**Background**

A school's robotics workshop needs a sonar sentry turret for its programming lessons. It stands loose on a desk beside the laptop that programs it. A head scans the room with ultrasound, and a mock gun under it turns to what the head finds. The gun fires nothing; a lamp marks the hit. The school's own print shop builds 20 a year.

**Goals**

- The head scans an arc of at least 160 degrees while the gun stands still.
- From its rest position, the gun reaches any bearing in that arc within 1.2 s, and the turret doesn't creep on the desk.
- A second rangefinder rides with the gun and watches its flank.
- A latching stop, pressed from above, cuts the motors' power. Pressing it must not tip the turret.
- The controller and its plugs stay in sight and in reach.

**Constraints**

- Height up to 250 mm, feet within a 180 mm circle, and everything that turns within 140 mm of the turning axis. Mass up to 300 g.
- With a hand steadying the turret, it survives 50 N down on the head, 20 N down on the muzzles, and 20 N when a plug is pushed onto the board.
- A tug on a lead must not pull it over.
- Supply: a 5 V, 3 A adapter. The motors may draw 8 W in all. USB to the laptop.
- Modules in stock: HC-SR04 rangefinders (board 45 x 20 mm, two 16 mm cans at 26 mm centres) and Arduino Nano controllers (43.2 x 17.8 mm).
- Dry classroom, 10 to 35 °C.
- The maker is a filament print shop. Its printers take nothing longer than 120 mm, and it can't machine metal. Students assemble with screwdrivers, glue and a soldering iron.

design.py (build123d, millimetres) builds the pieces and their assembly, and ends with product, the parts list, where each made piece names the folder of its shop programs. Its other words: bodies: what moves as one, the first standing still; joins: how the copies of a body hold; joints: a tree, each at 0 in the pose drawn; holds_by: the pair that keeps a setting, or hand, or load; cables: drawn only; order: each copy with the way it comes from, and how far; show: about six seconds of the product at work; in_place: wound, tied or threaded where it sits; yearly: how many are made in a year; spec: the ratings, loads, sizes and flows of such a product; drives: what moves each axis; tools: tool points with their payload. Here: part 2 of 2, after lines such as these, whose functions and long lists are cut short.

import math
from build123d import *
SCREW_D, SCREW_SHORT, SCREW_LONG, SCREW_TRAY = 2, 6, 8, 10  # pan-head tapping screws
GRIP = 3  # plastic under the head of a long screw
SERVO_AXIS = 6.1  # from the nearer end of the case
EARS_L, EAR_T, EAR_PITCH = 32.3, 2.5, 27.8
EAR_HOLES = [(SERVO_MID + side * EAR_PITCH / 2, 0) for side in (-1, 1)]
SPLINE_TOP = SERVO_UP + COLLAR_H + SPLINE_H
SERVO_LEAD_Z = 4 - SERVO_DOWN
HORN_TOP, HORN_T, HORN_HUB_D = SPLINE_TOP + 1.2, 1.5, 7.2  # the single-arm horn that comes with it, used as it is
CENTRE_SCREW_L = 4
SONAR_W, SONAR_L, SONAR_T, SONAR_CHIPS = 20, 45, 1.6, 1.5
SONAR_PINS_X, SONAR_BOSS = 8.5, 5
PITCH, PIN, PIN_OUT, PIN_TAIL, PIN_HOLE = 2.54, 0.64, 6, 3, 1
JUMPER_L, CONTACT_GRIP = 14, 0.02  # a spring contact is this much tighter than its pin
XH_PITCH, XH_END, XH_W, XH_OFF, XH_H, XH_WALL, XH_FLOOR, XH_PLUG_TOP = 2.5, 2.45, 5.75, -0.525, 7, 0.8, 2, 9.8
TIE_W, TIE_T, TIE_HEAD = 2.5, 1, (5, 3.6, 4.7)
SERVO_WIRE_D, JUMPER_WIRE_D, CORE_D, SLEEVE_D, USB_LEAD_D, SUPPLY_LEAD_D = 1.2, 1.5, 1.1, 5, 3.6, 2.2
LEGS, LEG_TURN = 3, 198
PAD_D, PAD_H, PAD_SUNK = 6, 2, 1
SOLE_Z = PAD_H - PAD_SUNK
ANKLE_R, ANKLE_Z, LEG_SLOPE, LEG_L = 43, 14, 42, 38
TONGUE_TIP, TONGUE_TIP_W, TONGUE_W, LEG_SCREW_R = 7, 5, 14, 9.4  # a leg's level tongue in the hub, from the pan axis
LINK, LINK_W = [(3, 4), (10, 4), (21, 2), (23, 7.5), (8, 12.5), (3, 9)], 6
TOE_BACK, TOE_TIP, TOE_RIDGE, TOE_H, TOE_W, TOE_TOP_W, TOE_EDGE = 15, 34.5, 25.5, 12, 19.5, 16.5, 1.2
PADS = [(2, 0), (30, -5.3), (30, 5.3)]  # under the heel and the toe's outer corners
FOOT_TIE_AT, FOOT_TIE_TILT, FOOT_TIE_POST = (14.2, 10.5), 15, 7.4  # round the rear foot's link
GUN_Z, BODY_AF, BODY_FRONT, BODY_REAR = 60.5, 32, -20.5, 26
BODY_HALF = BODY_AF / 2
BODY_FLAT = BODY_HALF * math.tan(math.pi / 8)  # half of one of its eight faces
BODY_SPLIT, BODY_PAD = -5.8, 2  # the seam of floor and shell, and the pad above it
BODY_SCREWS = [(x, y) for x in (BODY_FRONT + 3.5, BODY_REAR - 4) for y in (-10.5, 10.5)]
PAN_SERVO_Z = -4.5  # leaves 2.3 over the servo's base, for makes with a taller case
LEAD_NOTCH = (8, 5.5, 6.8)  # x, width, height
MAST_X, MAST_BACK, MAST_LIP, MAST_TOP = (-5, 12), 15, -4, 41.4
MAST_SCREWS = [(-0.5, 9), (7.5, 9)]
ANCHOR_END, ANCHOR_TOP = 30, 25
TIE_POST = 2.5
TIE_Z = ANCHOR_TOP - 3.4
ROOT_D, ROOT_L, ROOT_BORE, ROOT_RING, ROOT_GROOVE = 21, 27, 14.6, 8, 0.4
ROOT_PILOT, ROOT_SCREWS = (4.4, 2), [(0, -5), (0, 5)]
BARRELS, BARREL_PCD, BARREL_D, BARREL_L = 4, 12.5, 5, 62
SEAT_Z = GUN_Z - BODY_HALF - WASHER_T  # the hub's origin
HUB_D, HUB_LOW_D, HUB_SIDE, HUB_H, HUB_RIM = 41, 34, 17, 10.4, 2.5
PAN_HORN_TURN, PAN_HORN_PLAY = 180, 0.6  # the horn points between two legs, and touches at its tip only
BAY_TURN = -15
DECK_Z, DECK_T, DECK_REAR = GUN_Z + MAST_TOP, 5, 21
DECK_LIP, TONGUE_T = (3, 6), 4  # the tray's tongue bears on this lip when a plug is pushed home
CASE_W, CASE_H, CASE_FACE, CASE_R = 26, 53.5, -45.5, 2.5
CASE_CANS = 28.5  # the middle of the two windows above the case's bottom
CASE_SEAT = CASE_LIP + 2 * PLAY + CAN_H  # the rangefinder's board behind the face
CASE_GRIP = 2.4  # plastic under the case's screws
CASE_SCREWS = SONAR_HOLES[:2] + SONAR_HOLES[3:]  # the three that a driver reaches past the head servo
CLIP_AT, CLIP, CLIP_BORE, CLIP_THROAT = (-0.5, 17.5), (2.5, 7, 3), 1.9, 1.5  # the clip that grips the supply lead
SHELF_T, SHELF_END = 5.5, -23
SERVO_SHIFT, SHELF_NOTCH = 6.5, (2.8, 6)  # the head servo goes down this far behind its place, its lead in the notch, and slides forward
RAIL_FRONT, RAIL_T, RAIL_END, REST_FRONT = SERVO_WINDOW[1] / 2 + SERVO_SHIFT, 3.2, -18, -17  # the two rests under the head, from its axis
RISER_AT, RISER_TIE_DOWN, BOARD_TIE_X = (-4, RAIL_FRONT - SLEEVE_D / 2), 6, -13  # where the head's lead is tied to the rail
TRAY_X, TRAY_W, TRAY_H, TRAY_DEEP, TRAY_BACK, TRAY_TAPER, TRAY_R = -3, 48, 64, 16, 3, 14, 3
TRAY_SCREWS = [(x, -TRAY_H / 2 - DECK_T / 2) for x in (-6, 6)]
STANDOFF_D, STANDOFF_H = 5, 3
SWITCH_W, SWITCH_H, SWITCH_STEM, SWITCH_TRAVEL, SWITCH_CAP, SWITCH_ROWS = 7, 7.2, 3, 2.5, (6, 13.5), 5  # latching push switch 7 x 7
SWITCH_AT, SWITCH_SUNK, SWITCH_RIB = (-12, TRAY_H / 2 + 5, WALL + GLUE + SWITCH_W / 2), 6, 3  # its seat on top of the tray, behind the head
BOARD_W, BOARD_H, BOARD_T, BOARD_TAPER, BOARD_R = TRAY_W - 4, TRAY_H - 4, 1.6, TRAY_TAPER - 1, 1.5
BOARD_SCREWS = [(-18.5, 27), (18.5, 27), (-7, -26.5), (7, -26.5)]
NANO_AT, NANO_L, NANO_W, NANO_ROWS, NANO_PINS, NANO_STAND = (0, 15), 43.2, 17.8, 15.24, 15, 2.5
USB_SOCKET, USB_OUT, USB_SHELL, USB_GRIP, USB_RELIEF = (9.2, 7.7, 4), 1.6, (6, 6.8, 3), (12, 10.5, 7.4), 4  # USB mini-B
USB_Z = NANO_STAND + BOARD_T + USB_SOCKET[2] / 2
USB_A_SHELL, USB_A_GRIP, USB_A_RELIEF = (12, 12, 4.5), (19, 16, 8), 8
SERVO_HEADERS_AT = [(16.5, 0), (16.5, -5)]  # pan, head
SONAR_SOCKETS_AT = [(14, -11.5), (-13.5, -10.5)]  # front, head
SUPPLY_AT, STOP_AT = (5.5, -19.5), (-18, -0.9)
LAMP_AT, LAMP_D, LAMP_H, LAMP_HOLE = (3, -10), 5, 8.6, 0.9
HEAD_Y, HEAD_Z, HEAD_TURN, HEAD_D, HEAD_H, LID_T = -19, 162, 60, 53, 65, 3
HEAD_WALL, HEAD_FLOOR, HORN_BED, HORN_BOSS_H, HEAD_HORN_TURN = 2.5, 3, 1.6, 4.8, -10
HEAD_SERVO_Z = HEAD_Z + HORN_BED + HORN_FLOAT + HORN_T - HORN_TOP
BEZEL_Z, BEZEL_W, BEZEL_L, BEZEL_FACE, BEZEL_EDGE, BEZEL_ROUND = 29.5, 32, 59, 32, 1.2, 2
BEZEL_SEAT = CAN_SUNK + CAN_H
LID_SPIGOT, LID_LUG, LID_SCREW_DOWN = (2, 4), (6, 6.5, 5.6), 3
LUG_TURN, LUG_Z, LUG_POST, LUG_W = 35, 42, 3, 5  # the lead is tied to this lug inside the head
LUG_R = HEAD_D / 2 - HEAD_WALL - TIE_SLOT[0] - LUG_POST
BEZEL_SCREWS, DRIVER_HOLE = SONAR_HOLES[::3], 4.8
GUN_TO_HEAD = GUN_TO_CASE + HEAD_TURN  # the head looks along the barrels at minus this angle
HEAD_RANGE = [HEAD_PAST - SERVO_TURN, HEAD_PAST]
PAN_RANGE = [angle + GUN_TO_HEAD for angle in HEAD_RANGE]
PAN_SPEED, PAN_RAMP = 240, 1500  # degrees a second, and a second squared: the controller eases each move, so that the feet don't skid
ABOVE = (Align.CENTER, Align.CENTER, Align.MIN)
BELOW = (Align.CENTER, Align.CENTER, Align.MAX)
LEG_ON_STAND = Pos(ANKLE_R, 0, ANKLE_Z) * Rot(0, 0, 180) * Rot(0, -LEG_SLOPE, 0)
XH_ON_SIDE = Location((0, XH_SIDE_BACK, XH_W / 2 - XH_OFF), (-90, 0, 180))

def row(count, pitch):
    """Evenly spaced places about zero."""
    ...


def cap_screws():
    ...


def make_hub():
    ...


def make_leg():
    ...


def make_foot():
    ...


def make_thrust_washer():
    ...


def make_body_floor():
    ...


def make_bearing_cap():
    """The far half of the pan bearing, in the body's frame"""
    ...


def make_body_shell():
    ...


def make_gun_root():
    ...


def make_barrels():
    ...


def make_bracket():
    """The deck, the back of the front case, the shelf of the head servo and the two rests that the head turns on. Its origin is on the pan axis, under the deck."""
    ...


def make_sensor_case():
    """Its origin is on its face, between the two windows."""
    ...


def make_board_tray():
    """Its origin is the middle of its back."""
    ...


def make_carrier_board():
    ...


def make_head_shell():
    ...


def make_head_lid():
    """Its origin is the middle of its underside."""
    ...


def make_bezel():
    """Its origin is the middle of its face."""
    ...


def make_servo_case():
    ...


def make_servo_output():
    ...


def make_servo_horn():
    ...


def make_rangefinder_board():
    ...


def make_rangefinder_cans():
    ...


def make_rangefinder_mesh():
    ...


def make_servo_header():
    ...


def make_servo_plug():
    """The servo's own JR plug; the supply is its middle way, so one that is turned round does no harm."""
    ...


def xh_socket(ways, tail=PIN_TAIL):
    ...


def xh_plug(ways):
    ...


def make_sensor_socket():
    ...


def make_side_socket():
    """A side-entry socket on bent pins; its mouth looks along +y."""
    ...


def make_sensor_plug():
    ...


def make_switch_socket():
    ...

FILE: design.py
def make_switch_plug():
    return xh_plug(3)


def make_supply_socket():
    return xh_socket(2)


def make_supply_plug():
    return xh_plug(2)


def make_controller():
    """Arduino Nano on its pin strips; the carrier's top is z = 0."""
    top = NANO_STAND + BOARD_T
    with BuildPart() as nano:
        with Locations((0, 0, NANO_STAND)):
            Box(NANO_L, NANO_W, BOARD_T, align=ABOVE)
        with GridLocations(0, NANO_ROWS, 1, 2):
            Box(NANO_PINS * PITCH, 2.5, NANO_STAND, align=ABOVE)
        with Locations((0, 0, -PIN_TAIL)):
            with GridLocations(PITCH, NANO_ROWS, NANO_PINS, 2):
                Box(PIN, PIN, PIN_TAIL + top + 1, align=ABOVE)
        with Locations(Location((4, 0, top), (0, 0, 45))):  # ATmega328P
            Box(7, 7, 1.1, align=ABOVE)
        with Locations((-6, 0, top)):  # reset button
            Box(3.5, 6, 2, align=ABOVE)
        with Locations((NANO_L / 2 + USB_OUT, 0, USB_Z)):
            Box(*USB_SOCKET, align=(Align.MAX, Align.CENTER, Align.CENTER))
            Box(*USB_SHELL[:2], USB_SHELL[2] - CONTACT_GRIP, align=(Align.MAX, Align.CENTER, Align.CENTER), mode=Mode.SUBTRACT)
    return nano.part


def usb_plug(shell, grip, relief):
    """The plug points along -x from the mouth of its socket."""
    with BuildPart() as plug:
        with Locations((1, 0, 0)):
            Box(*grip, align=(Align.MIN, Align.CENTER, Align.CENTER))
            fillet(plug.edges().filter_by(Axis.X), 2)
            Box(shell[0] + 1, *shell[1:], align=(Align.MAX, Align.CENTER, Align.CENTER))
        with Locations(Location((1 + grip[0], 0, 0), (0, 90, 0))):
            Cone(3.2, 2.4, relief, align=ABOVE)
    return plug.part


def make_usb_mini_plug():
    return usb_plug(USB_SHELL, USB_GRIP, USB_RELIEF)


def make_usb_a_plug():
    return usb_plug(USB_A_SHELL, USB_A_GRIP, USB_A_RELIEF)


def make_lamp():
    with BuildPart() as lamp:
        Cylinder(LAMP_D / 2, LAMP_H, align=ABOVE)
        fillet(lamp.edges().group_by(Axis.Z)[-1], LAMP_D / 2 - 0.1)
        Cylinder(LAMP_D / 2 + 0.4, 1, align=ABOVE)
        with GridLocations(PITCH, 0, 2, 1):
            Box(0.5, 0.5, PIN_TAIL, align=BELOW)
    return lamp.part


def make_switch_body():
    """Latching push switch: its seat is z = 0 and its button points up."""
    with BuildPart() as body:
        Box(SWITCH_W, SWITCH_W, SWITCH_H, align=ABOVE)
        chamfer(body.faces().sort_by(Axis.Z)[-1].edges(), 0.3)
        with Locations((0, 0, SWITCH_H)):
            Box(SWITCH_STEM + 0.2, SWITCH_STEM + 0.2, 3, mode=Mode.SUBTRACT)
        with Locations((0, 0, SWITCH_H - 0.7)):  # room for the stem's foot
            Box(SWITCH_STEM + 1.2, SWITCH_STEM + 1.2, SWITCH_TRAVEL + 1.2, align=BELOW, mode=Mode.SUBTRACT)
        with GridLocations(PITCH, SWITCH_ROWS, 3, 2):
            Box(0.6, 0.3, PIN_TAIL + 0.5, align=BELOW)
    return body.part


def make_switch_button():
    foot, cap = SWITCH_H - 1.75, SWITCH_H + SWITCH_TRAVEL + 0.2
    with BuildPart() as button:
        with Locations((0, 0, foot)):
            Box(SWITCH_STEM + 1, SWITCH_STEM + 1, 1, align=ABOVE)
            Box(SWITCH_STEM, SWITCH_STEM, cap - foot, align=ABOVE)
        with Locations((0, 0, cap)):
            Cylinder(SWITCH_CAP[0] / 2, SWITCH_CAP[1] - cap, align=ABOVE)
        fillet(button.edges().sort_by(Axis.Z)[-1], 0.5)
    return button.part


def cable_tie(post, width, bundle, head):
    """Drawn tight round a post and the leads that lie on its +x face, whose middle is the origin; its head stands out along the y of that place."""
    with BuildPart() as tie:
        with BuildSketch():
            with Locations((-post - TIE_T, 0)):
                RectangleRounded(post + bundle + 2 * TIE_T, width + 2 * TIE_T, TIE_T, align=(Align.MIN, Align.CENTER))
            with Locations((-post, 0)):
                Rectangle(post + bundle, width, align=(Align.MIN, Align.CENTER), mode=Mode.SUBTRACT)
        extrude(amount=TIE_W / 2, both=True)
        with Locations(head):
            Box(*TIE_HEAD, align=(Align.CENTER, Align.MIN, Align.CENTER))
    return tie.part


def make_cable_tie():
    width = MAST_BACK - BODY_FLAT
    return cable_tie(TIE_POST, width, USB_LEAD_D, Pos(1, (width + TIE_T) / 2))


def make_sleeve_tie():
    return cable_tie(RAIL_T, SLEEVE_D, SLEEVE_D, Pos(-RAIL_T - TIE_T / 2, 0) * Rot(0, 0, 90))


def make_head_tie():
    return cable_tie(LUG_POST, LUG_W, CORE_D, Pos(-0.5, (LUG_W + TIE_T) / 2))


def make_foot_tie():
    return cable_tie(FOOT_TIE_POST, LINK_W, USB_LEAD_D, Pos(USB_LEAD_D + TIE_T / 2, 0) * Rot(0, 0, -90))


def tapping_screw(length):
    r = SCREW_D / 2
    with BuildPart() as screw:
        with BuildSketch(Plane.XZ):
            Polygon((0, -length), (0.2, -length), (r, 1.6 - length), (r, 0), (1.9, 0), (1.9, 0.95), (1.3, 1.65), (0, 1.65), align=None)
        revolve(axis=Axis.Z)
        with Locations(*[Location((0, 0, 1.65), (0, 0, turn)) for turn in (0, 90)]):
            Box(2, 0.5, 1, align=BELOW, mode=Mode.SUBTRACT)
    return screw.part


def make_short_screw():
    return tapping_screw(SCREW_SHORT)


def make_long_screw():
    return tapping_screw(SCREW_LONG)


def make_tray_screw():
    return tapping_screw(SCREW_TRAY)


def make_centre_screw():
    with BuildPart() as screw:
        with BuildSketch(Plane.XZ):
            Polygon((0, -CENTRE_SCREW_L), (SCREW_D / 2, -CENTRE_SCREW_L), (SCREW_D / 2, 0), (2, 0), (2, 0.7), (1.2, 1.6), (0, 1.6), align=None)
        revolve(axis=Axis.Z)
        with Locations(*[Location((0, 0, 1.6), (0, 0, turn)) for turn in (0, 90)]):
            Box(2, 0.5, 1, align=BELOW, mode=Mode.SUBTRACT)
    return screw.part


def make_foot_pad():
    with BuildPart() as pad:
        Cone(PAD_D / 2 - 0.65, PAD_D / 2, PAD_H, align=BELOW)
    return pad.part


# ================================================================ places

FLIP, UPRIGHT = Rot(0, 180, 0), Rot(90, 0, 0)
STAND = Rot(0, 0, LEG_TURN)
LEG_WAYS = [STAND * Rot(0, 0, 360 / LEGS * k) for k in range(LEGS)]
FEET = [way * Pos(ANKLE_R, 0, SOLE_Z) for way in LEG_WAYS]
BODY = Pos(0, 0, GUN_Z)
PAN_SERVO = BODY * Pos(0, 0, PAN_SERVO_Z) * FLIP
PAN_HORN = STAND * Rot(0, 0, PAN_HORN_TURN + 180) * PAN_SERVO
ROOT = BODY * Plane((BODY_FRONT, 0, 0), (0, 0, 1), (-1, 0, 0)).location
TIE = BODY * Pos(ANCHOR_END, (MAST_BACK + BODY_FLAT) / 2, TIE_Z)
BAY = Rot(0, 0, BAY_TURN)
CASE = BAY * Pos(0, CASE_FACE, DECK_Z + DECK_T + CASE_CANS) * UPRIGHT
FRONT_SONAR = CASE * Pos(0, 0, -CASE_SEAT)
HEAD_SERVO = BAY * Pos(0, HEAD_Y, HEAD_SERVO_Z)
HEAD_HORN = HEAD_SERVO * Rot(0, 0, HEAD_TURN + HEAD_HORN_TURN)
RISER_TIE = BAY * Pos(RISER_AT[0], HEAD_Y + RAIL_FRONT, HEAD_Z - RISER_TIE_DOWN) * Rot(0, 0, -90)
BOARD_TIE = BAY * Plane((BOARD_TIE_X, HEAD_Y + RAIL_FRONT + RAIL_T, HEAD_SERVO_Z - SHELF_T + SLEEVE_D / 2), (0, 1, 0), (1, 0, 0)).location
FOOT_TIE = FEET[2] * Pos(FOOT_TIE_AT[0], 0, FOOT_TIE_AT[1]) * Rot(0, FOOT_TIE_TILT - 90, 0)
TRAY = BAY * Pos(TRAY_X, DECK_REAR + TONGUE_T, DECK_Z + DECK_T + TRAY_H / 2) * UPRIGHT
BOARD = TRAY * Pos(0, 0, TRAY_BACK + STANDOFF_H)
PARTS = BOARD * Pos(0, 0, BOARD_T)
USB_MINI = PARTS * Pos(NANO_AT[0] + NANO_L / 2 + USB_OUT, NANO_AT[1], USB_Z)
USB_A = Location((-36, 58, USB_A_GRIP[2] / 2), (0, 0, 90))
DESK_PLUG = FEET[1] * Location((TOE_BACK + 2, TOE_W / 2 - 1, XH_W / 2 - XH_OFF - XH_WALL - 0.05 - SOLE_Z), (0, 0, 180)) * UPRIGHT
STOP_SWITCH = TRAY * Location(SWITCH_AT, (-90, 0, 0))
STOP_SOCKET = PARTS * Pos(*STOP_AT) * Rot(0, 0, 90)
SERVO_PLUGS = [PARTS * Pos(x, y, PITCH) for x, y in SERVO_HEADERS_AT]
HEAD = BAY * Pos(0, HEAD_Y, HEAD_Z) * Rot(0, 0, HEAD_TURN)
BEZEL = HEAD * Pos(0, -BEZEL_FACE, BEZEL_Z) * UPRIGHT
HEAD_SONAR = BEZEL * Pos(0, 0, -BEZEL_SEAT)
SONAR_HEADER = Pos(SONAR_PINS_X, 0, -SONAR_T) * Rot(0, 0, -90) * FLIP
SENSOR_PLUGS = [*[PARTS * Pos(x, y) for x, y in SONAR_SOCKETS_AT], HEAD_SONAR * SONAR_HEADER, FRONT_SONAR * SONAR_HEADER * XH_ON_SIDE]
HEAD_TIE = HEAD * Rot(0, 0, LUG_TURN) * Pos(LUG_R, 0, LUG_Z) * Rot(0, 0, 180)


def at(place, x=0, y=0, z=0):
    return list((place * Pos(x, y, z)).position)


def way(place, x=0, y=0, z=0):
    return list(((place * Pos(x, y, z)).position - place.position).normalized())


def stop(body, place, point, heading=None):
    """A point of a lead on a body, with its heading where a plug, hole or tie sets it."""
    return body, Vector(at(place, *point)), heading and Vector(way(place, *heading))


def free(body, place, *points):
    return [stop(body, place, point) for point in points]


def headings(stops):
    """Between its fixed points a lead follows the arc through each point and its two neighbours."""
    points = [point for _, point, _ in stops]
    arc = lambda a, b, c: ((b - a).normalized() * (c - b).length + (c - b).normalized() * (b - a).length).normalized()
    return [heading or arc(*points[k - 1:k + 2]) for k, (_, _, heading) in enumerate(stops)]


def lead(d, colour, stops):
    return {"d": d, "finish": f"{colour} plastic", "through": [[body, list(point), list(heading)] for (body, point, _), heading in zip(stops, headings(stops))]}


def flat_lead(d, colours, stops, across):
    """Wires side by side along the stops. across gives the step from wire to wire at the stops where a plug or tie sets it."""
    step, wires = across[0], [[] for _ in colours]
    for k, ((body, point, _), heading) in enumerate(zip(stops, headings(stops))):
        step = (step - heading * step.dot(heading)).normalized() * d
        if fixed := across.get(k, across.get(k - len(stops))):
            step = fixed * math.copysign(1, fixed.dot(step))
        for wire, side in zip(wires, row(len(colours), 1)):
            wire.append((body, point + step * side, heading))
    return [lead(d, colour, wire) for colour, wire in zip(colours, wires)]


def ways_of(plug, pitch):
    return Vector(way(plug, 1)) * pitch


def servo_lead(servo, plug, *stops):
    ends = stop("pan", servo, (SERVO_AXIS - 1, 0, SERVO_LEAD_Z), (1, 0, 0)), stop("pan", plug, (0, 0, JUMPER_L), (0, 0, -1))
    return flat_lead(SERVO_WIRE_D, ("#4a2c18", "#c8281c", "#f07830"), [ends[0], *stops, ends[1]], {0: Vector(way(servo, 0, 1)) * SERVO_WIRE_D, -1: ways_of(plug, PITCH)})


def sensor_wire(way_number, colour, *points):
    """One wire from the front rangefinder's plug to its plug on the board; from the lowest pin up: supply, trigger, echo, ground."""
    start = stop("pan", SENSOR_PLUGS[3], (-row(4, XH_PITCH)[way_number], 0, XH_PLUG_TOP), (0, 0, 1))
    end = stop("pan", SENSOR_PLUGS[0], (row(4, XH_PITCH)[way_number], 0, XH_PLUG_TOP), (0, 0, -1))
    return lead(JUMPER_WIRE_D, colour, [start, *free("pan", BAY, *points), end])


# The head's four cores rise through the slot in its floor and twist in a loop inside it. Outside the head they lie still, in a sleeve that is tied to the rail at both ends.
SLEEVE = [stop("pan", RISER_TIE, (SLEEVE_D / 2, 0, 3), (0, 0, -1)), stop("pan", RISER_TIE, (SLEEVE_D / 2, 0, -9), (0, 0, -1)),
          *free("pan", BAY, (-15, -12, 127), (-63, -20, 127), (-93, -30, 137), (-117, -14, 143), (-115, 7, 145), (-88, 21, 150), (-55, 16, 155)),
          stop("pan", BOARD_TIE, (SLEEVE_D / 2, 0, -8), (0, 0, 1)), stop("pan", BOARD_TIE, (SLEEVE_D / 2, 0, 3), (0, 0, 1))]
CORES = [stop("head", SENSOR_PLUGS[2], (0, 0, XH_PLUG_TOP), (0, 0, 1)), *free("head", HEAD, (11, 5, 31)), stop("head", HEAD_TIE, (CORE_D / 2, 0, 0), (0, 0, 1)),
         *free("head", HEAD, (7, 5, 53)), stop("pan", HEAD, (-2, 1, 44), (0, 0, -1)), *SLEEVE,
         stop("pan", BAY, (-3.5, -0.5, 139), (0, 0, -1)), *free("pan", BAY, (-10, -1.5, 130)), stop("pan", SENSOR_PLUGS[1], (0, 0, XH_PLUG_TOP), (0, 0, -1))]


if __name__ == "__main__":
    leg, foot, pad, short, long, centre = make_leg(), make_foot(), make_foot_pad(), make_short_screw(), make_long_screw(), make_centre_screw()
    servo, output, horn = make_servo_case(), make_servo_output(), make_servo_horn()
    sonar, cans, mesh, sleeve_tie = make_rangefinder_board(), make_rangefinder_cans(), make_rangefinder_mesh(), make_sleeve_tie()
    header, servo_plug, socket, sensor_plug, supply_plug = make_servo_header(), make_servo_plug(), make_sensor_socket(), make_sensor_plug(), make_supply_plug()
    assembly = Compound(children=[
        STAND * Pos(0, 0, SEAT_Z) * make_hub(),  # Hub-1
        *[place * LEG_ON_STAND * leg for place in LEG_WAYS],  # Leg
        *[place * foot for place in FEET],  # Foot
        *[place * Pos(x, y, PAD_SUNK) * pad for place in FEET for x, y in PADS],  # Foot pad
        Pos(0, 0, SEAT_Z) * make_thrust_washer(),  # Thrust washer-1
        BODY * make_body_floor(),  # Body floor-1
        BODY * make_bearing_cap(),  # Bearing cap-1
        BODY * make_body_shell(),  # Body shell-1
        ROOT * make_gun_root(),  # Gun root-1
        ROOT * Pos(0, 0, ROOT_L) * make_barrels(),  # Barrels-1
        BAY * Pos(0, 0, DECK_Z) * make_bracket(),  # Bracket-1
        CASE * make_sensor_case(),  # Sensor case-1
        TRAY * make_board_tray(),  # Board tray-1
        BOARD * make_carrier_board(),  # Carrier board-1
        HEAD * make_head_shell(),  # Head shell-1
        HEAD * Pos(0, 0, HEAD_H - LID_T) * make_head_lid(),  # Head lid-1
        BEZEL * make_bezel(),  # Bezel-1
        *[place * servo for place in (PAN_SERVO, HEAD_SERVO)],  # Servo case
        *[place * output for place in (PAN_HORN, HEAD_HORN)],  # Servo output
        *[place * horn for place in (PAN_HORN, HEAD_HORN)],  # Servo horn
        *[place * Pos(0, 0, HORN_TOP) * centre for place in (PAN_HORN, HEAD_HORN)],  # Centre screw
        *[place * sonar for place in (FRONT_SONAR, HEAD_SONAR)],  # Rangefinder board
        *[place * cans for place in (FRONT_SONAR, HEAD_SONAR)],  # Rangefinder cans
        *[place * mesh for place in (FRONT_SONAR, HEAD_SONAR)],  # Rangefinder mesh
        FRONT_SONAR * SONAR_HEADER * make_side_socket(),  # Side socket-1
        PARTS * Pos(*NANO_AT) * make_controller(),  # Controller-1
        PARTS * Pos(*LAMP_AT) * make_lamp(),  # Lamp-1
        STOP_SWITCH * make_switch_body(),  # Stop switch body-1
        STOP_SWITCH * make_switch_button(),  # Stop switch button-1
        STOP_SOCKET * make_switch_socket(),  # Switch socket-1
        STOP_SOCKET * make_switch_plug(),  # Switch plug-1
        *[PARTS * Pos(x, y) * header for x, y in SERVO_HEADERS_AT],  # Servo header
        *[place * servo_plug for place in SERVO_PLUGS],  # Servo plug
        *[place * socket for place in SENSOR_PLUGS[:3]],  # Sensor socket
        *[place * sensor_plug for place in SENSOR_PLUGS],  # Sensor plug
        PARTS * Pos(*SUPPLY_AT) * make_supply_socket(),  # Supply socket-1
        *[place * supply_plug for place in (PARTS * Pos(*SUPPLY_AT), DESK_PLUG)],  # Supply plug
        USB_MINI * make_usb_mini_plug(),  # USB mini plug-1
        USB_A * make_usb_a_plug(),  # USB A plug-1
        TIE * make_cable_tie(),  # Cable tie-1
        *[place * sleeve_tie for place in (RISER_TIE, BOARD_TIE)],  # Sleeve tie
        HEAD_TIE * make_head_tie(),  # Head tie-1
        FOOT_TIE * make_foot_tie(),  # Foot tie-1
        *[place * Pos(LEG_SCREW_R, 0, SEAT_Z - HUB_H) * FLIP * long for place in LEG_WAYS],  # Leg screw
        *[BODY * place * long for place in cap_screws()],  # Cap screw
        *[PAN_SERVO * Pos(x, y) * FLIP * short for x, y in EAR_HOLES],  # Pan servo screw
        *[HEAD_SERVO * Pos(x, y, EAR_T) * long for x, y in EAR_HOLES],  # Ear screw
        *[BODY * Pos(x, y, BODY_SPLIT - GRIP) * FLIP * long for x, y in BODY_SCREWS],  # Body screw
        *[ROOT * Pos(x, y, GRIP) * long for x, y in ROOT_SCREWS],  # Root screw
        *[Pos(x, y, DECK_Z + GRIP) * long for x, y in MAST_SCREWS],  # Deck screw
        *[FRONT_SONAR * Pos(x, y, -SONAR_T - CASE_GRIP) * FLIP * long for x, y in CASE_SCREWS],  # Case screw
        *[TRAY * Pos(x, y) * FLIP * make_tray_screw() for x, y in TRAY_SCREWS],  # Tray screw
        *[PARTS * Pos(x, y) * short for x, y in BOARD_SCREWS],  # Board screw
        *[HEAD_SONAR * Pos(x, y, -SONAR_T) * FLIP * short for x, y in BEZEL_SCREWS],  # Bezel screw
        HEAD * Location((0, HEAD_D / 2, HEAD_H - LID_T - LID_SCREW_DOWN), (-90, 0, 0)) * long,  # Lid screw-1
    ])

GREY, BLUE, WHITE = "#b2b6b6 plastic", "#1c48b0 plastic", "#e6e6e2 plastic"
PRINTED = {"Hub": GREY, "Leg": GREY, "Foot": GREY, "Body floor": GREY, "Bearing cap": GREY, "Body shell": GREY, "Gun root": GREY, "Barrels": GREY,
           "Bracket": BLUE, "Sensor case": BLUE, "Board tray": BLUE, "Head shell": WHITE, "Head lid": WHITE, "Bezel": WHITE}
SERVO = "hobby servo micro 13 g, metal gears, potentiometer feedback, 0.18 N m, 5 V 0.8 A"
SONAR = "ultrasonic rangefinder module HC-SR04, 5 V 15 mA"
STOP = "PCB latching push switch 7 x 7, self-locking, round cap"


def bought(name, material, finish, grams, **more):
    return {"bought": name, "material": material, "finish": finish, "grams": grams, **more}


def copies(name, *numbers):
    return [f"{name}-{k}" for k in numbers]


def put(names, place, x=0, y=0, z=0, travel=20):
    """One step of assembly: the copies come from that direction of a place."""
    return {"put": [names] if isinstance(names, str) else names, "from": way(place, x, y, z), "travel": travel}


def plug_in(name, side):
    """A plug comes in from one open side of the bay and is pushed onto the board."""
    return {"put": [name], "path": [list(Vector(way(BOARD, z=1)) * (PIN_OUT + 1)), list(Vector(way(BOARD, side)) * TRAY_W)]}


def sonar_unit(k):
    return [f"Rangefinder {part}-{k}" for part in ("board", "cans", "mesh")]


def eased(angle):
    """Seconds that the body takes to pan through this angle."""
    return round(abs(angle) / PAN_SPEED + PAN_SPEED / PAN_RAMP, 1)


WORLD = Location()
SOLDERED = ["Controller-1", "Lamp-1", *copies("Servo header", 1, 2), *copies("Sensor socket", 1, 2), "Supply socket-1", "Switch socket-1"]
PLUGGED = [*zip(copies("Servo plug", 1, 2), copies("Servo header", 1, 2)), *zip(copies("Sensor plug", 1, 2, 3), copies("Sensor socket", 1, 2, 3)), ("Sensor plug-4", "Side socket-1"),
           ("Supply plug-1", "Supply socket-1"), ("Switch plug-1", "Switch socket-1"), ("USB mini plug-1", "Controller-1")]
TIED = [("Cable tie-1", "Body shell-1"), ("Sleeve tie-1", "Bracket-1"), ("Sleeve tie-2", "Bracket-1"), ("Head tie-1", "Head shell-1"), ("Foot tie-1", "Foot-3")]
FOUND_AT = -75

product = {
    "name": "Desktop sonar sentry turret",
    "yearly": 20,
    "pieces": {
        **{name: {"folder": name.lower().replace(" ", "_"), "material": "PLA", "finish": finish} for name, finish in PRINTED.items()},
        "Thrust washer": {"folder": "thrust_washer", "material": "PTFE", "finish": "white plastic"},
        "Carrier board": {"folder": "carrier_board", "material": "FR4", "finish": "red plastic"},
        "Foot pad": {"bought": f"FOOT {PAD_D}x{PAD_H}"},
        "Servo case": bought(SERVO, "PA6-GF30", "#16226e plastic", 12.3),
        "Servo output": bought(SERVO, "brass", "brass", 0.7, threads=[{"male": False, "d": SCREW_D, "pitch": 0.4, "from": [0, 0, SPLINE_TOP], "to": [0, 0, SPLINE_TOP - CENTRE_SCREW_L]}]),
        "Servo horn": bought("servo horn, single arm, 18 mm, 21 teeth", "acetal (POM)", "white plastic", 0.4),
        "Centre screw": {"bought": f"ISO7045 M{SCREW_D}x{CENTRE_SCREW_L}"},
        "Rangefinder board": bought(SONAR, "FR4", "#17418f plastic", 4),
        "Rangefinder cans": bought(SONAR, "aluminium", "aluminium", 4.2),
        "Rangefinder mesh": bought(SONAR, "polyester mesh", "#1d1b18 plastic", 0.1),
        "Controller": bought("Arduino Nano V3 controller module, ATmega328P, 5 V", "FR4", "#123a80 plastic", 7),
        "Lamp": bought("LED 5 mm, red, 2 V 20 mA", "epoxy", "#ff2a1e plastic", 0.3),
        "Stop switch body": bought(STOP, "PA6", "black plastic", 0.62),
        "Stop switch button": bought(STOP, "acetal (POM)", "red plastic", 0.2),
        "Switch socket": bought("JST XH board socket B3B-XH-A, 3 A", "PA6", "white plastic", 0.3),
        "Switch plug": bought("JST XH plug XHP-3, crimped, 3 A", "PA6", "white plastic", 0.3),
        "Servo header": bought("snap-off pin strip, 3 ways, upright, 2.54 mm, 3 A", "brass", "black plastic", 0.18),
        "Servo plug": bought("servo plug JR 1x3, crimped, 3 A", "PA6", "black plastic", 0.5),
        "Sensor socket": bought("JST XH board socket B4B-XH-A, 3 A", "PA6", "white plastic", 0.4),
        "Side socket": bought("JST XH board socket S4B-XH-A, side entry, 3 A", "PA6", "black plastic", 0.5),
        "Sensor plug": bought("JST XH plug XHP-4, crimped, 3 A", "PA6", "white plastic", 0.4),
        "Supply socket": bought("JST XH board socket B2B-XH-A, 3 A", "PA6", "white plastic", 0.25),
        "Supply plug": bought("JST XH plug XHP-2, crimped, 3 A", "PA6", "white plastic", 0.25),
        "USB mini plug": bought("USB plug, mini-B, moulded on a 3.6 mm cable", "PVC", "#2f62c8 plastic", 2),
        "USB A plug": bought("USB plug, USB-A, moulded on a 3.6 mm cable", "PVC", "#2f62c8 plastic", 5),
        **{f"{name} tie": bought("cable tie 2.5 x 100, nylon, 80 N", "PA6", "#8f9488 plastic", 0.2, flexible=True) for name in ("Cable", "Sleeve", "Head", "Foot")},
        **{f"{name} screw": {"bought": f"TAPPING {SCREW_D}x{SCREW_SHORT}"} for name in ("Pan servo", "Board", "Bezel")},
        **{f"{name} screw": {"bought": f"TAPPING {SCREW_D}x{SCREW_LONG}"} for name in ("Leg", "Cap", "Ear", "Body", "Root", "Deck", "Case", "Lid")},
        "Tray screw": {"bought": f"TAPPING {SCREW_D}x{SCREW_TRAY}"},
    },
    "bodies": {
        "stand": ["Hub-1"],
        "pan": ["Body floor-1", "Bearing cap-1", "Body shell-1", "Gun root-1", "Barrels-1", "Bracket-1", "Sensor case-1", "Board tray-1", "Carrier board-1", *copies("Servo case", 1, 2),
                *sonar_unit(1), "Side socket-1", *SOLDERED, "Stop switch body-1", "Switch plug-1", *copies("Servo plug", 1, 2), *copies("Sensor plug", 1, 2, 4), "Supply plug-1",
                "USB mini plug-1", "Cable tie-1", *copies("Sleeve tie", 1, 2), *copies("Cap screw", 1, 2), *copies("Pan servo screw", 1, 2), *copies("Ear screw", 1, 2),
                *copies("Body screw", 1, 2, 3, 4), *copies("Root screw", 1, 2), *copies("Deck screw", 1, 2), *copies("Case screw", 1, 2, 3), *copies("Tray screw", 1, 2),
                *copies("Board screw", 1, 2, 3, 4)],
        "head": ["Head shell-1", "Head lid-1", "Bezel-1", "Servo output-2", "Servo horn-2", "Centre screw-2", *sonar_unit(2), "Sensor socket-3", "Sensor plug-3", "Head tie-1",
                 *copies("Bezel screw", 1, 2), "Lid screw-1"],
        "switch": ["Stop switch button-1"],
    },
    "joins": [
        *[[f"Leg-{k + 1}", other, "glue"] for k in range(LEGS) for other in ("Hub-1", f"Foot-{k + 1}")],  # two-part epoxy, which fills the play
        *[[f"Foot pad-{k + 1}", f"Foot-{k // len(PADS) + 1}", "glue"] for k in range(LEGS * len(PADS))],  # self-adhesive
        ["Barrels-1", "Gun root-1", "glue"],
        ["Bezel-1", "Head shell-1", "glue"],
        ["Stop switch body-1", "Board tray-1", "glue"],
        *[[name, "Carrier board-1", "solder"] for name in SOLDERED],
        ["Side socket-1", "Rangefinder board-1", "solder"],  # keyed sockets, in place of the bare pin strips that the modules come with
        ["Sensor socket-3", "Rangefinder board-2", "solder"],
        *[[plug, socket, "press"] for plug, socket in PLUGGED],  # plugs hold by their spring contacts and pull off by hand
        *[[tie, post, "tie"] for tie, post in TIED],
    ],
    "joints": [
        {"name": "pan", "type": "hinge", "on": "stand", "moves": "pan", "at": [0, 0, SEAT_Z], "axis": [0, 0, 1], "range": PAN_RANGE},
        {"name": "head", "type": "hinge", "on": "pan", "moves": "head", "at": at(HEAD), "axis": [0, 0, 1], "range": HEAD_RANGE},
        {"name": "stop switch", "type": "slide", "on": "pan", "moves": "switch", "at": at(STOP_SWITCH, z=SWITCH_H), "axis": [0, 0, -1], "range": [0, SWITCH_TRAVEL],
         "holds_by": ["Stop switch button-1", "Stop switch body-1"]},  # latched down it stops the servos; the next push lets it up to run
    ],
    # Each servo stalls at 0.18 N m and gives a third of that for good; both drive their joint 1:1, and the speed is that without load.
    "drives": [{"joint": joint, "by": [f"Servo case-{k}", f"Servo output-{k}"], "rated": 0.06, "peak": 0.18, "speed": 600, "brake": False} for k, joint in ((1, "pan"), (2, "head"))],
    "tools": [{"on": "Barrels-1", "at": at(ROOT, z=ROOT_L + BARREL_L), "payload_kg": 0}, {"on": "Bezel-1", "at": at(BEZEL), "payload_kg": 0}],
    # Rails
    #   VIN      5 V, 3 A from an outside adapter: white lead, J1, fuse F1 (holds 1.6 A, trips at 2.8 A), and Q2, which blocks a reversed supply.
    #   +5V_SRV  5 V, 1.6 A with both servos stalled: VIN through Q1, which the stop switch turns off in 0.2 ms; 1,000 uF in C1.
    #            The controller reads this rail on A0; while it is off it holds its course, and then eases on from there.
    #   +5V      5 V, 0.1 A for the logic: from F1 through D1, or from the laptop through the blue USB lead.
    #   +5V_SNS  5 V, 30 mA for the rangefinders' leads: +5V through fuse F2 (holds 0.2 A, trips at 0.46 A).
    # Loads
    #   pan servo (motor, driver, potentiometer; no brake)   +5V_SRV, pulses from D10, J2, flat three-wire lead
    #   head servo (the same)                                +5V_SRV, pulses from D9, J3, flat three-wire lead
    #   front rangefinder                                    +5V_SNS, trigger D7, echo D8, J4, four loose wires
    #   head rangefinder                                     +5V_SNS, trigger D2, echo D3, J5, four silicone cores in the black sleeve
    #   stop switch                                          the gate of Q1, J6, three wires soldered to one of its poles
    #   red lamp                                             D5 through R1, on the board
    "cables": [
        *servo_lead(PAN_SERVO, SERVO_PLUGS[0], stop("pan", BODY, (-12, 4.5, 3.5), (0, 1, -1)), stop("pan", BODY, (-3.5, 9, 0), (1, 0, -0.3)),
                    stop("pan", BODY, (LEAD_NOTCH[0], BODY_HALF - 1, -1.4), (0, 1, 0)), *free("pan", BODY, (13, 22, 0), (27, 20, 4)), stop("pan", TIE, (USB_LEAD_D / 2, 2.5, 0), (0, 0, 1)),
                    *free("pan", BAY, (34, 14, 98), (37, 9, 114), (33, 6, 141), (28, -3, 157), (29, -13, 152), (20, -9, 141))),
        *servo_lead(HEAD_SERVO, SERVO_PLUGS[1], *free("pan", BAY, (16, -19, 136), (31, -19, 133), (43, -20, 134), (48, -10, 134), (40, -4, 133), (22, -8, 134))),
        sensor_wire(0, "#f07830", (31, -29, 127), (31, -28, 116), (30, -27, 113), (31, -12, 109), (23, -7, 116), (11, -6, 124)),
        sensor_wire(1, "#34309a", (32, -27, 130), (30, -22, 120), (21, -17, 119), (12, -7, 127)),
        sensor_wire(2, "#f0d8d4", (33, -25, 136), (36, -20, 129), (26, -13, 126), (15, -5, 127)),
        sensor_wire(3, "#b8483c", (33, -27, 143), (33, -21, 149), (22, -15, 144), (19, -14, 138), (16, -6, 130)),
        *flat_lead(CORE_D, ("#c8281c", "#34309a", "#f0d8d4", "#1c1c1e"), CORES, {0: ways_of(SENSOR_PLUGS[2], XH_PITCH), 2: Vector(way(HEAD_TIE, 0, 1)) * CORE_D, -1: ways_of(SENSOR_PLUGS[1], XH_PITCH)}),
        lead(SLEEVE_D, "#1c1c1e", SLEEVE),
        *flat_lead(CORE_D, ("#c8281c", "#f0d8d4", "#1c1c1e"), [stop("pan", STOP_SWITCH, (0, -SWITCH_ROWS / 2, -PIN_TAIL), (0, -0.5, -1)), *free("pan", BAY, (-15, 11.5, 164), (-17, 7, 154), (-20, 2, 143)),
                                                                stop("pan", STOP_SOCKET, (0, 0, XH_PLUG_TOP), (0, 0, -1))], {0: ways_of(STOP_SWITCH, PITCH), -1: ways_of(STOP_SOCKET, XH_PITCH)}),
        # The USB lead hangs slack from the body to a tie on the rear foot, which lies in the middle of the body's swing and takes any pull from the laptop.
        lead(USB_LEAD_D, "#2a3cb0", [stop("pan", USB_MINI, (1 + USB_GRIP[0] + USB_RELIEF, 0, 0), (1, 0, 0)), *free("pan", BAY, (53, 13, 148), (61, 13, 133), (57, 7, 115), (46, 5, 106)),
                                     stop("pan", TIE, (USB_LEAD_D / 2, -1.9, 0), (0, 0, -1)), *free("stand", WORLD, (23, 46, 61), (15, 56, 60), (7, 66, 53), (-21, 60, 41), (-6, 36, 33), (6, 40, 27)),
                                     stop("stand", FOOT_TIE, (USB_LEAD_D / 2, 0, 0), (0.1, 0, -1)), *free("stand", WORLD, (10, 80, 18), (4, 100, 11), (-5, 115, 4), (-21, 119, 3), (-34, 105, 3)),
                                     stop("stand", USB_A, (1 + USB_A_GRIP[0] + USB_A_RELIEF, 0, 0), (-1, 0, 0))]),

        lead(SUPPLY_LEAD_D, "#eee8e0", [stop("pan", PARTS * Pos(*SUPPLY_AT), (0, 0, XH_PLUG_TOP), (0, 0, 1)), stop("pan", BAY, (CASE_W / 2 - CLIP[0] / 2, CLIP_AT[0], DECK_Z + CLIP_AT[1]), (1, 0, 0)),
                                        *free("pan", BAY, (28, -1, 118), (43, 0, 111)), *free("stand", BAY, (72, -3, 52), (78, -2, 28), (76, 2, 11)),
                                        stop("stand", DESK_PLUG, (0, 0, XH_PLUG_TOP), (0, 0, -1))]),
    ],
    # Each servo is set to its place in its range before its horn goes on, and both centre screws take a drop of threadlocker.
    # The hub's neck and the head's two rests take a smear of silicone grease.
    # Plugs come fitted to their leads; the head's lead goes in through the open top and down through the slot in the floor, plug first. Only the plugs are listed
    "order": [
        {"put": ["Hub-1"]},
        put("Thrust washer-1", WORLD, z=1),
        put("Body floor-1", WORLD, y=-1, travel=40),
        put("Bearing cap-1", WORLD, y=1),
        put(copies("Cap screw", 1, 2), WORLD, y=1),
        put(["Servo case-1", "Servo output-1"], WORLD, z=1),
        put(copies("Pan servo screw", 1, 2), WORLD, z=1, travel=30),
        put("Body shell-1", WORLD, z=1, travel=30),
        put(copies("Body screw", 1, 2, 3, 4), WORLD, z=-1, travel=30),
        put("Servo horn-1", WORLD, z=-1),
        put("Centre screw-1", WORLD, z=-1),
        *[put(f"Leg-{k + 1}", place, 1) for k, place in enumerate(LEG_WAYS)],
        put(copies("Leg screw", 1, 2, 3), WORLD, z=-1),
        *[put(f"Foot-{k + 1}", place * LEG_ON_STAND, -1) for k, place in enumerate(LEG_WAYS)],
        put(copies("Foot pad", *range(1, LEGS * len(PADS) + 1)), WORLD, z=-1),
        put("Gun root-1", ROOT, z=1),
        put(copies("Root screw", 1, 2), ROOT, z=1, travel=40),
        put("Barrels-1", ROOT, z=1),
        {"group": "front rangefinder", "steps": [{"put": sonar_unit(1)}, put("Side socket-1", FRONT_SONAR, z=-1)]},
        {"group": "front", "steps": [
            {"put": ["Sensor case-1"]},
            put("@front rangefinder", CASE, z=-1),
            put("Bracket-1", CASE, z=-1),
            put(copies("Case screw", 1, 2, 3), CASE, z=-1, travel=40),
            {"put": ["Servo case-2", "Servo output-2"], "path": [list(Vector(way(BAY, y=1)) * SERVO_SHIFT), [0, 0, 30]]},
            put(copies("Ear screw", 1, 2), WORLD, z=1),
        ]},
        put("@front", WORLD, z=1),
        put(copies("Deck screw", 1, 2), WORLD, z=1),
        {"group": "board", "steps": [{"put": ["Carrier board-1"]}, put(SOLDERED, BOARD, z=1)]},
        {"group": "tray", "steps": [
            {"put": ["Board tray-1"]},
            put("@board", TRAY, z=1),
            put(copies("Board screw", 1, 2, 3, 4), TRAY, z=1),
            put(["Stop switch body-1", "Stop switch button-1"], STOP_SWITCH, z=1),
            put("Switch plug-1", TRAY, z=1),
        ]},
        put("@tray", TRAY, z=-1, travel=30),
        put(copies("Tray screw", 1, 2), TRAY, z=-1),
        plug_in("Supply plug-1", -1),
        *[plug_in(name, 1) for name in ("Sensor plug-1", *copies("Servo plug", 1, 2))],
        put("Sensor plug-4", SENSOR_PLUGS[3], z=1),
        {"group": "head rangefinder", "steps": [{"put": sonar_unit(2)}, put("Sensor socket-3", HEAD_SONAR, z=-1)]},
        {"group": "face", "steps": [{"put": ["Bezel-1"]}, put("@head rangefinder", BEZEL, z=-1), put(copies("Bezel screw", 1, 2), BEZEL, z=-1)]},
        {"group": "head", "steps": [{"put": ["Head shell-1"]}, put("@face", BEZEL, z=1, travel=40)]},
        put("@head", WORLD, z=1),
        put("Servo horn-2", WORLD, z=1, travel=70),
        put("Centre screw-2", WORLD, z=1, travel=70),
        {"put": ["Sensor plug-3"], "path": [list(Vector(way(HEAD, y=1)) * XH_H), [0, 0, HEAD_H]]},
        plug_in("Sensor plug-2", -1),
        put("USB mini plug-1", USB_MINI, 1),
        put(["USB A plug-1", "Supply plug-2"], WORLD, z=1),
        {"put": [tie for tie, _ in TIED], "in_place": "tied"},
        put("Head lid-1", WORLD, z=1),
        put("Lid screw-1", HEAD, y=1),
    ],
    "show": [
        {"move": {"head": HEAD_RANGE[0]}, "seconds": 1.5},
        {"move": {"head": FOUND_AT}, "seconds": 0.9},
        {"move": {"pan": FOUND_AT + GUN_TO_HEAD, "head": -GUN_TO_HEAD}, "seconds": eased(FOUND_AT + GUN_TO_HEAD)},
        {"light": True, "seconds": 0.6},
        {"move": {"pan": PAN_RANGE[0]}, "seconds": 1.2},
        {"move": {"pan": 0, "head": 0}, "seconds": 1},
    ],
    "spec": {"grams": 240, "size": [None, None, HEAD_Z + HEAD_H], "volts": 5, "watts": 8, "loads": [
        {"on": "Head lid-1", "newtons": 50, "way": [0, 0, -1], "at": at(HEAD, z=HEAD_H)},  # a hand presses the head home
        {"on": "Barrels-1", "newtons": 20, "way": [0, 0, -1], "at": at(ROOT, z=ROOT_L + BARREL_L)},  # a knock on the muzzles
        {"on": "Board tray-1", "newtons": 20, "way": way(TRAY, z=-1), "at": at(TRAY, z=TRAY_BACK)},  # a plug is pushed onto the board
    ]},
}
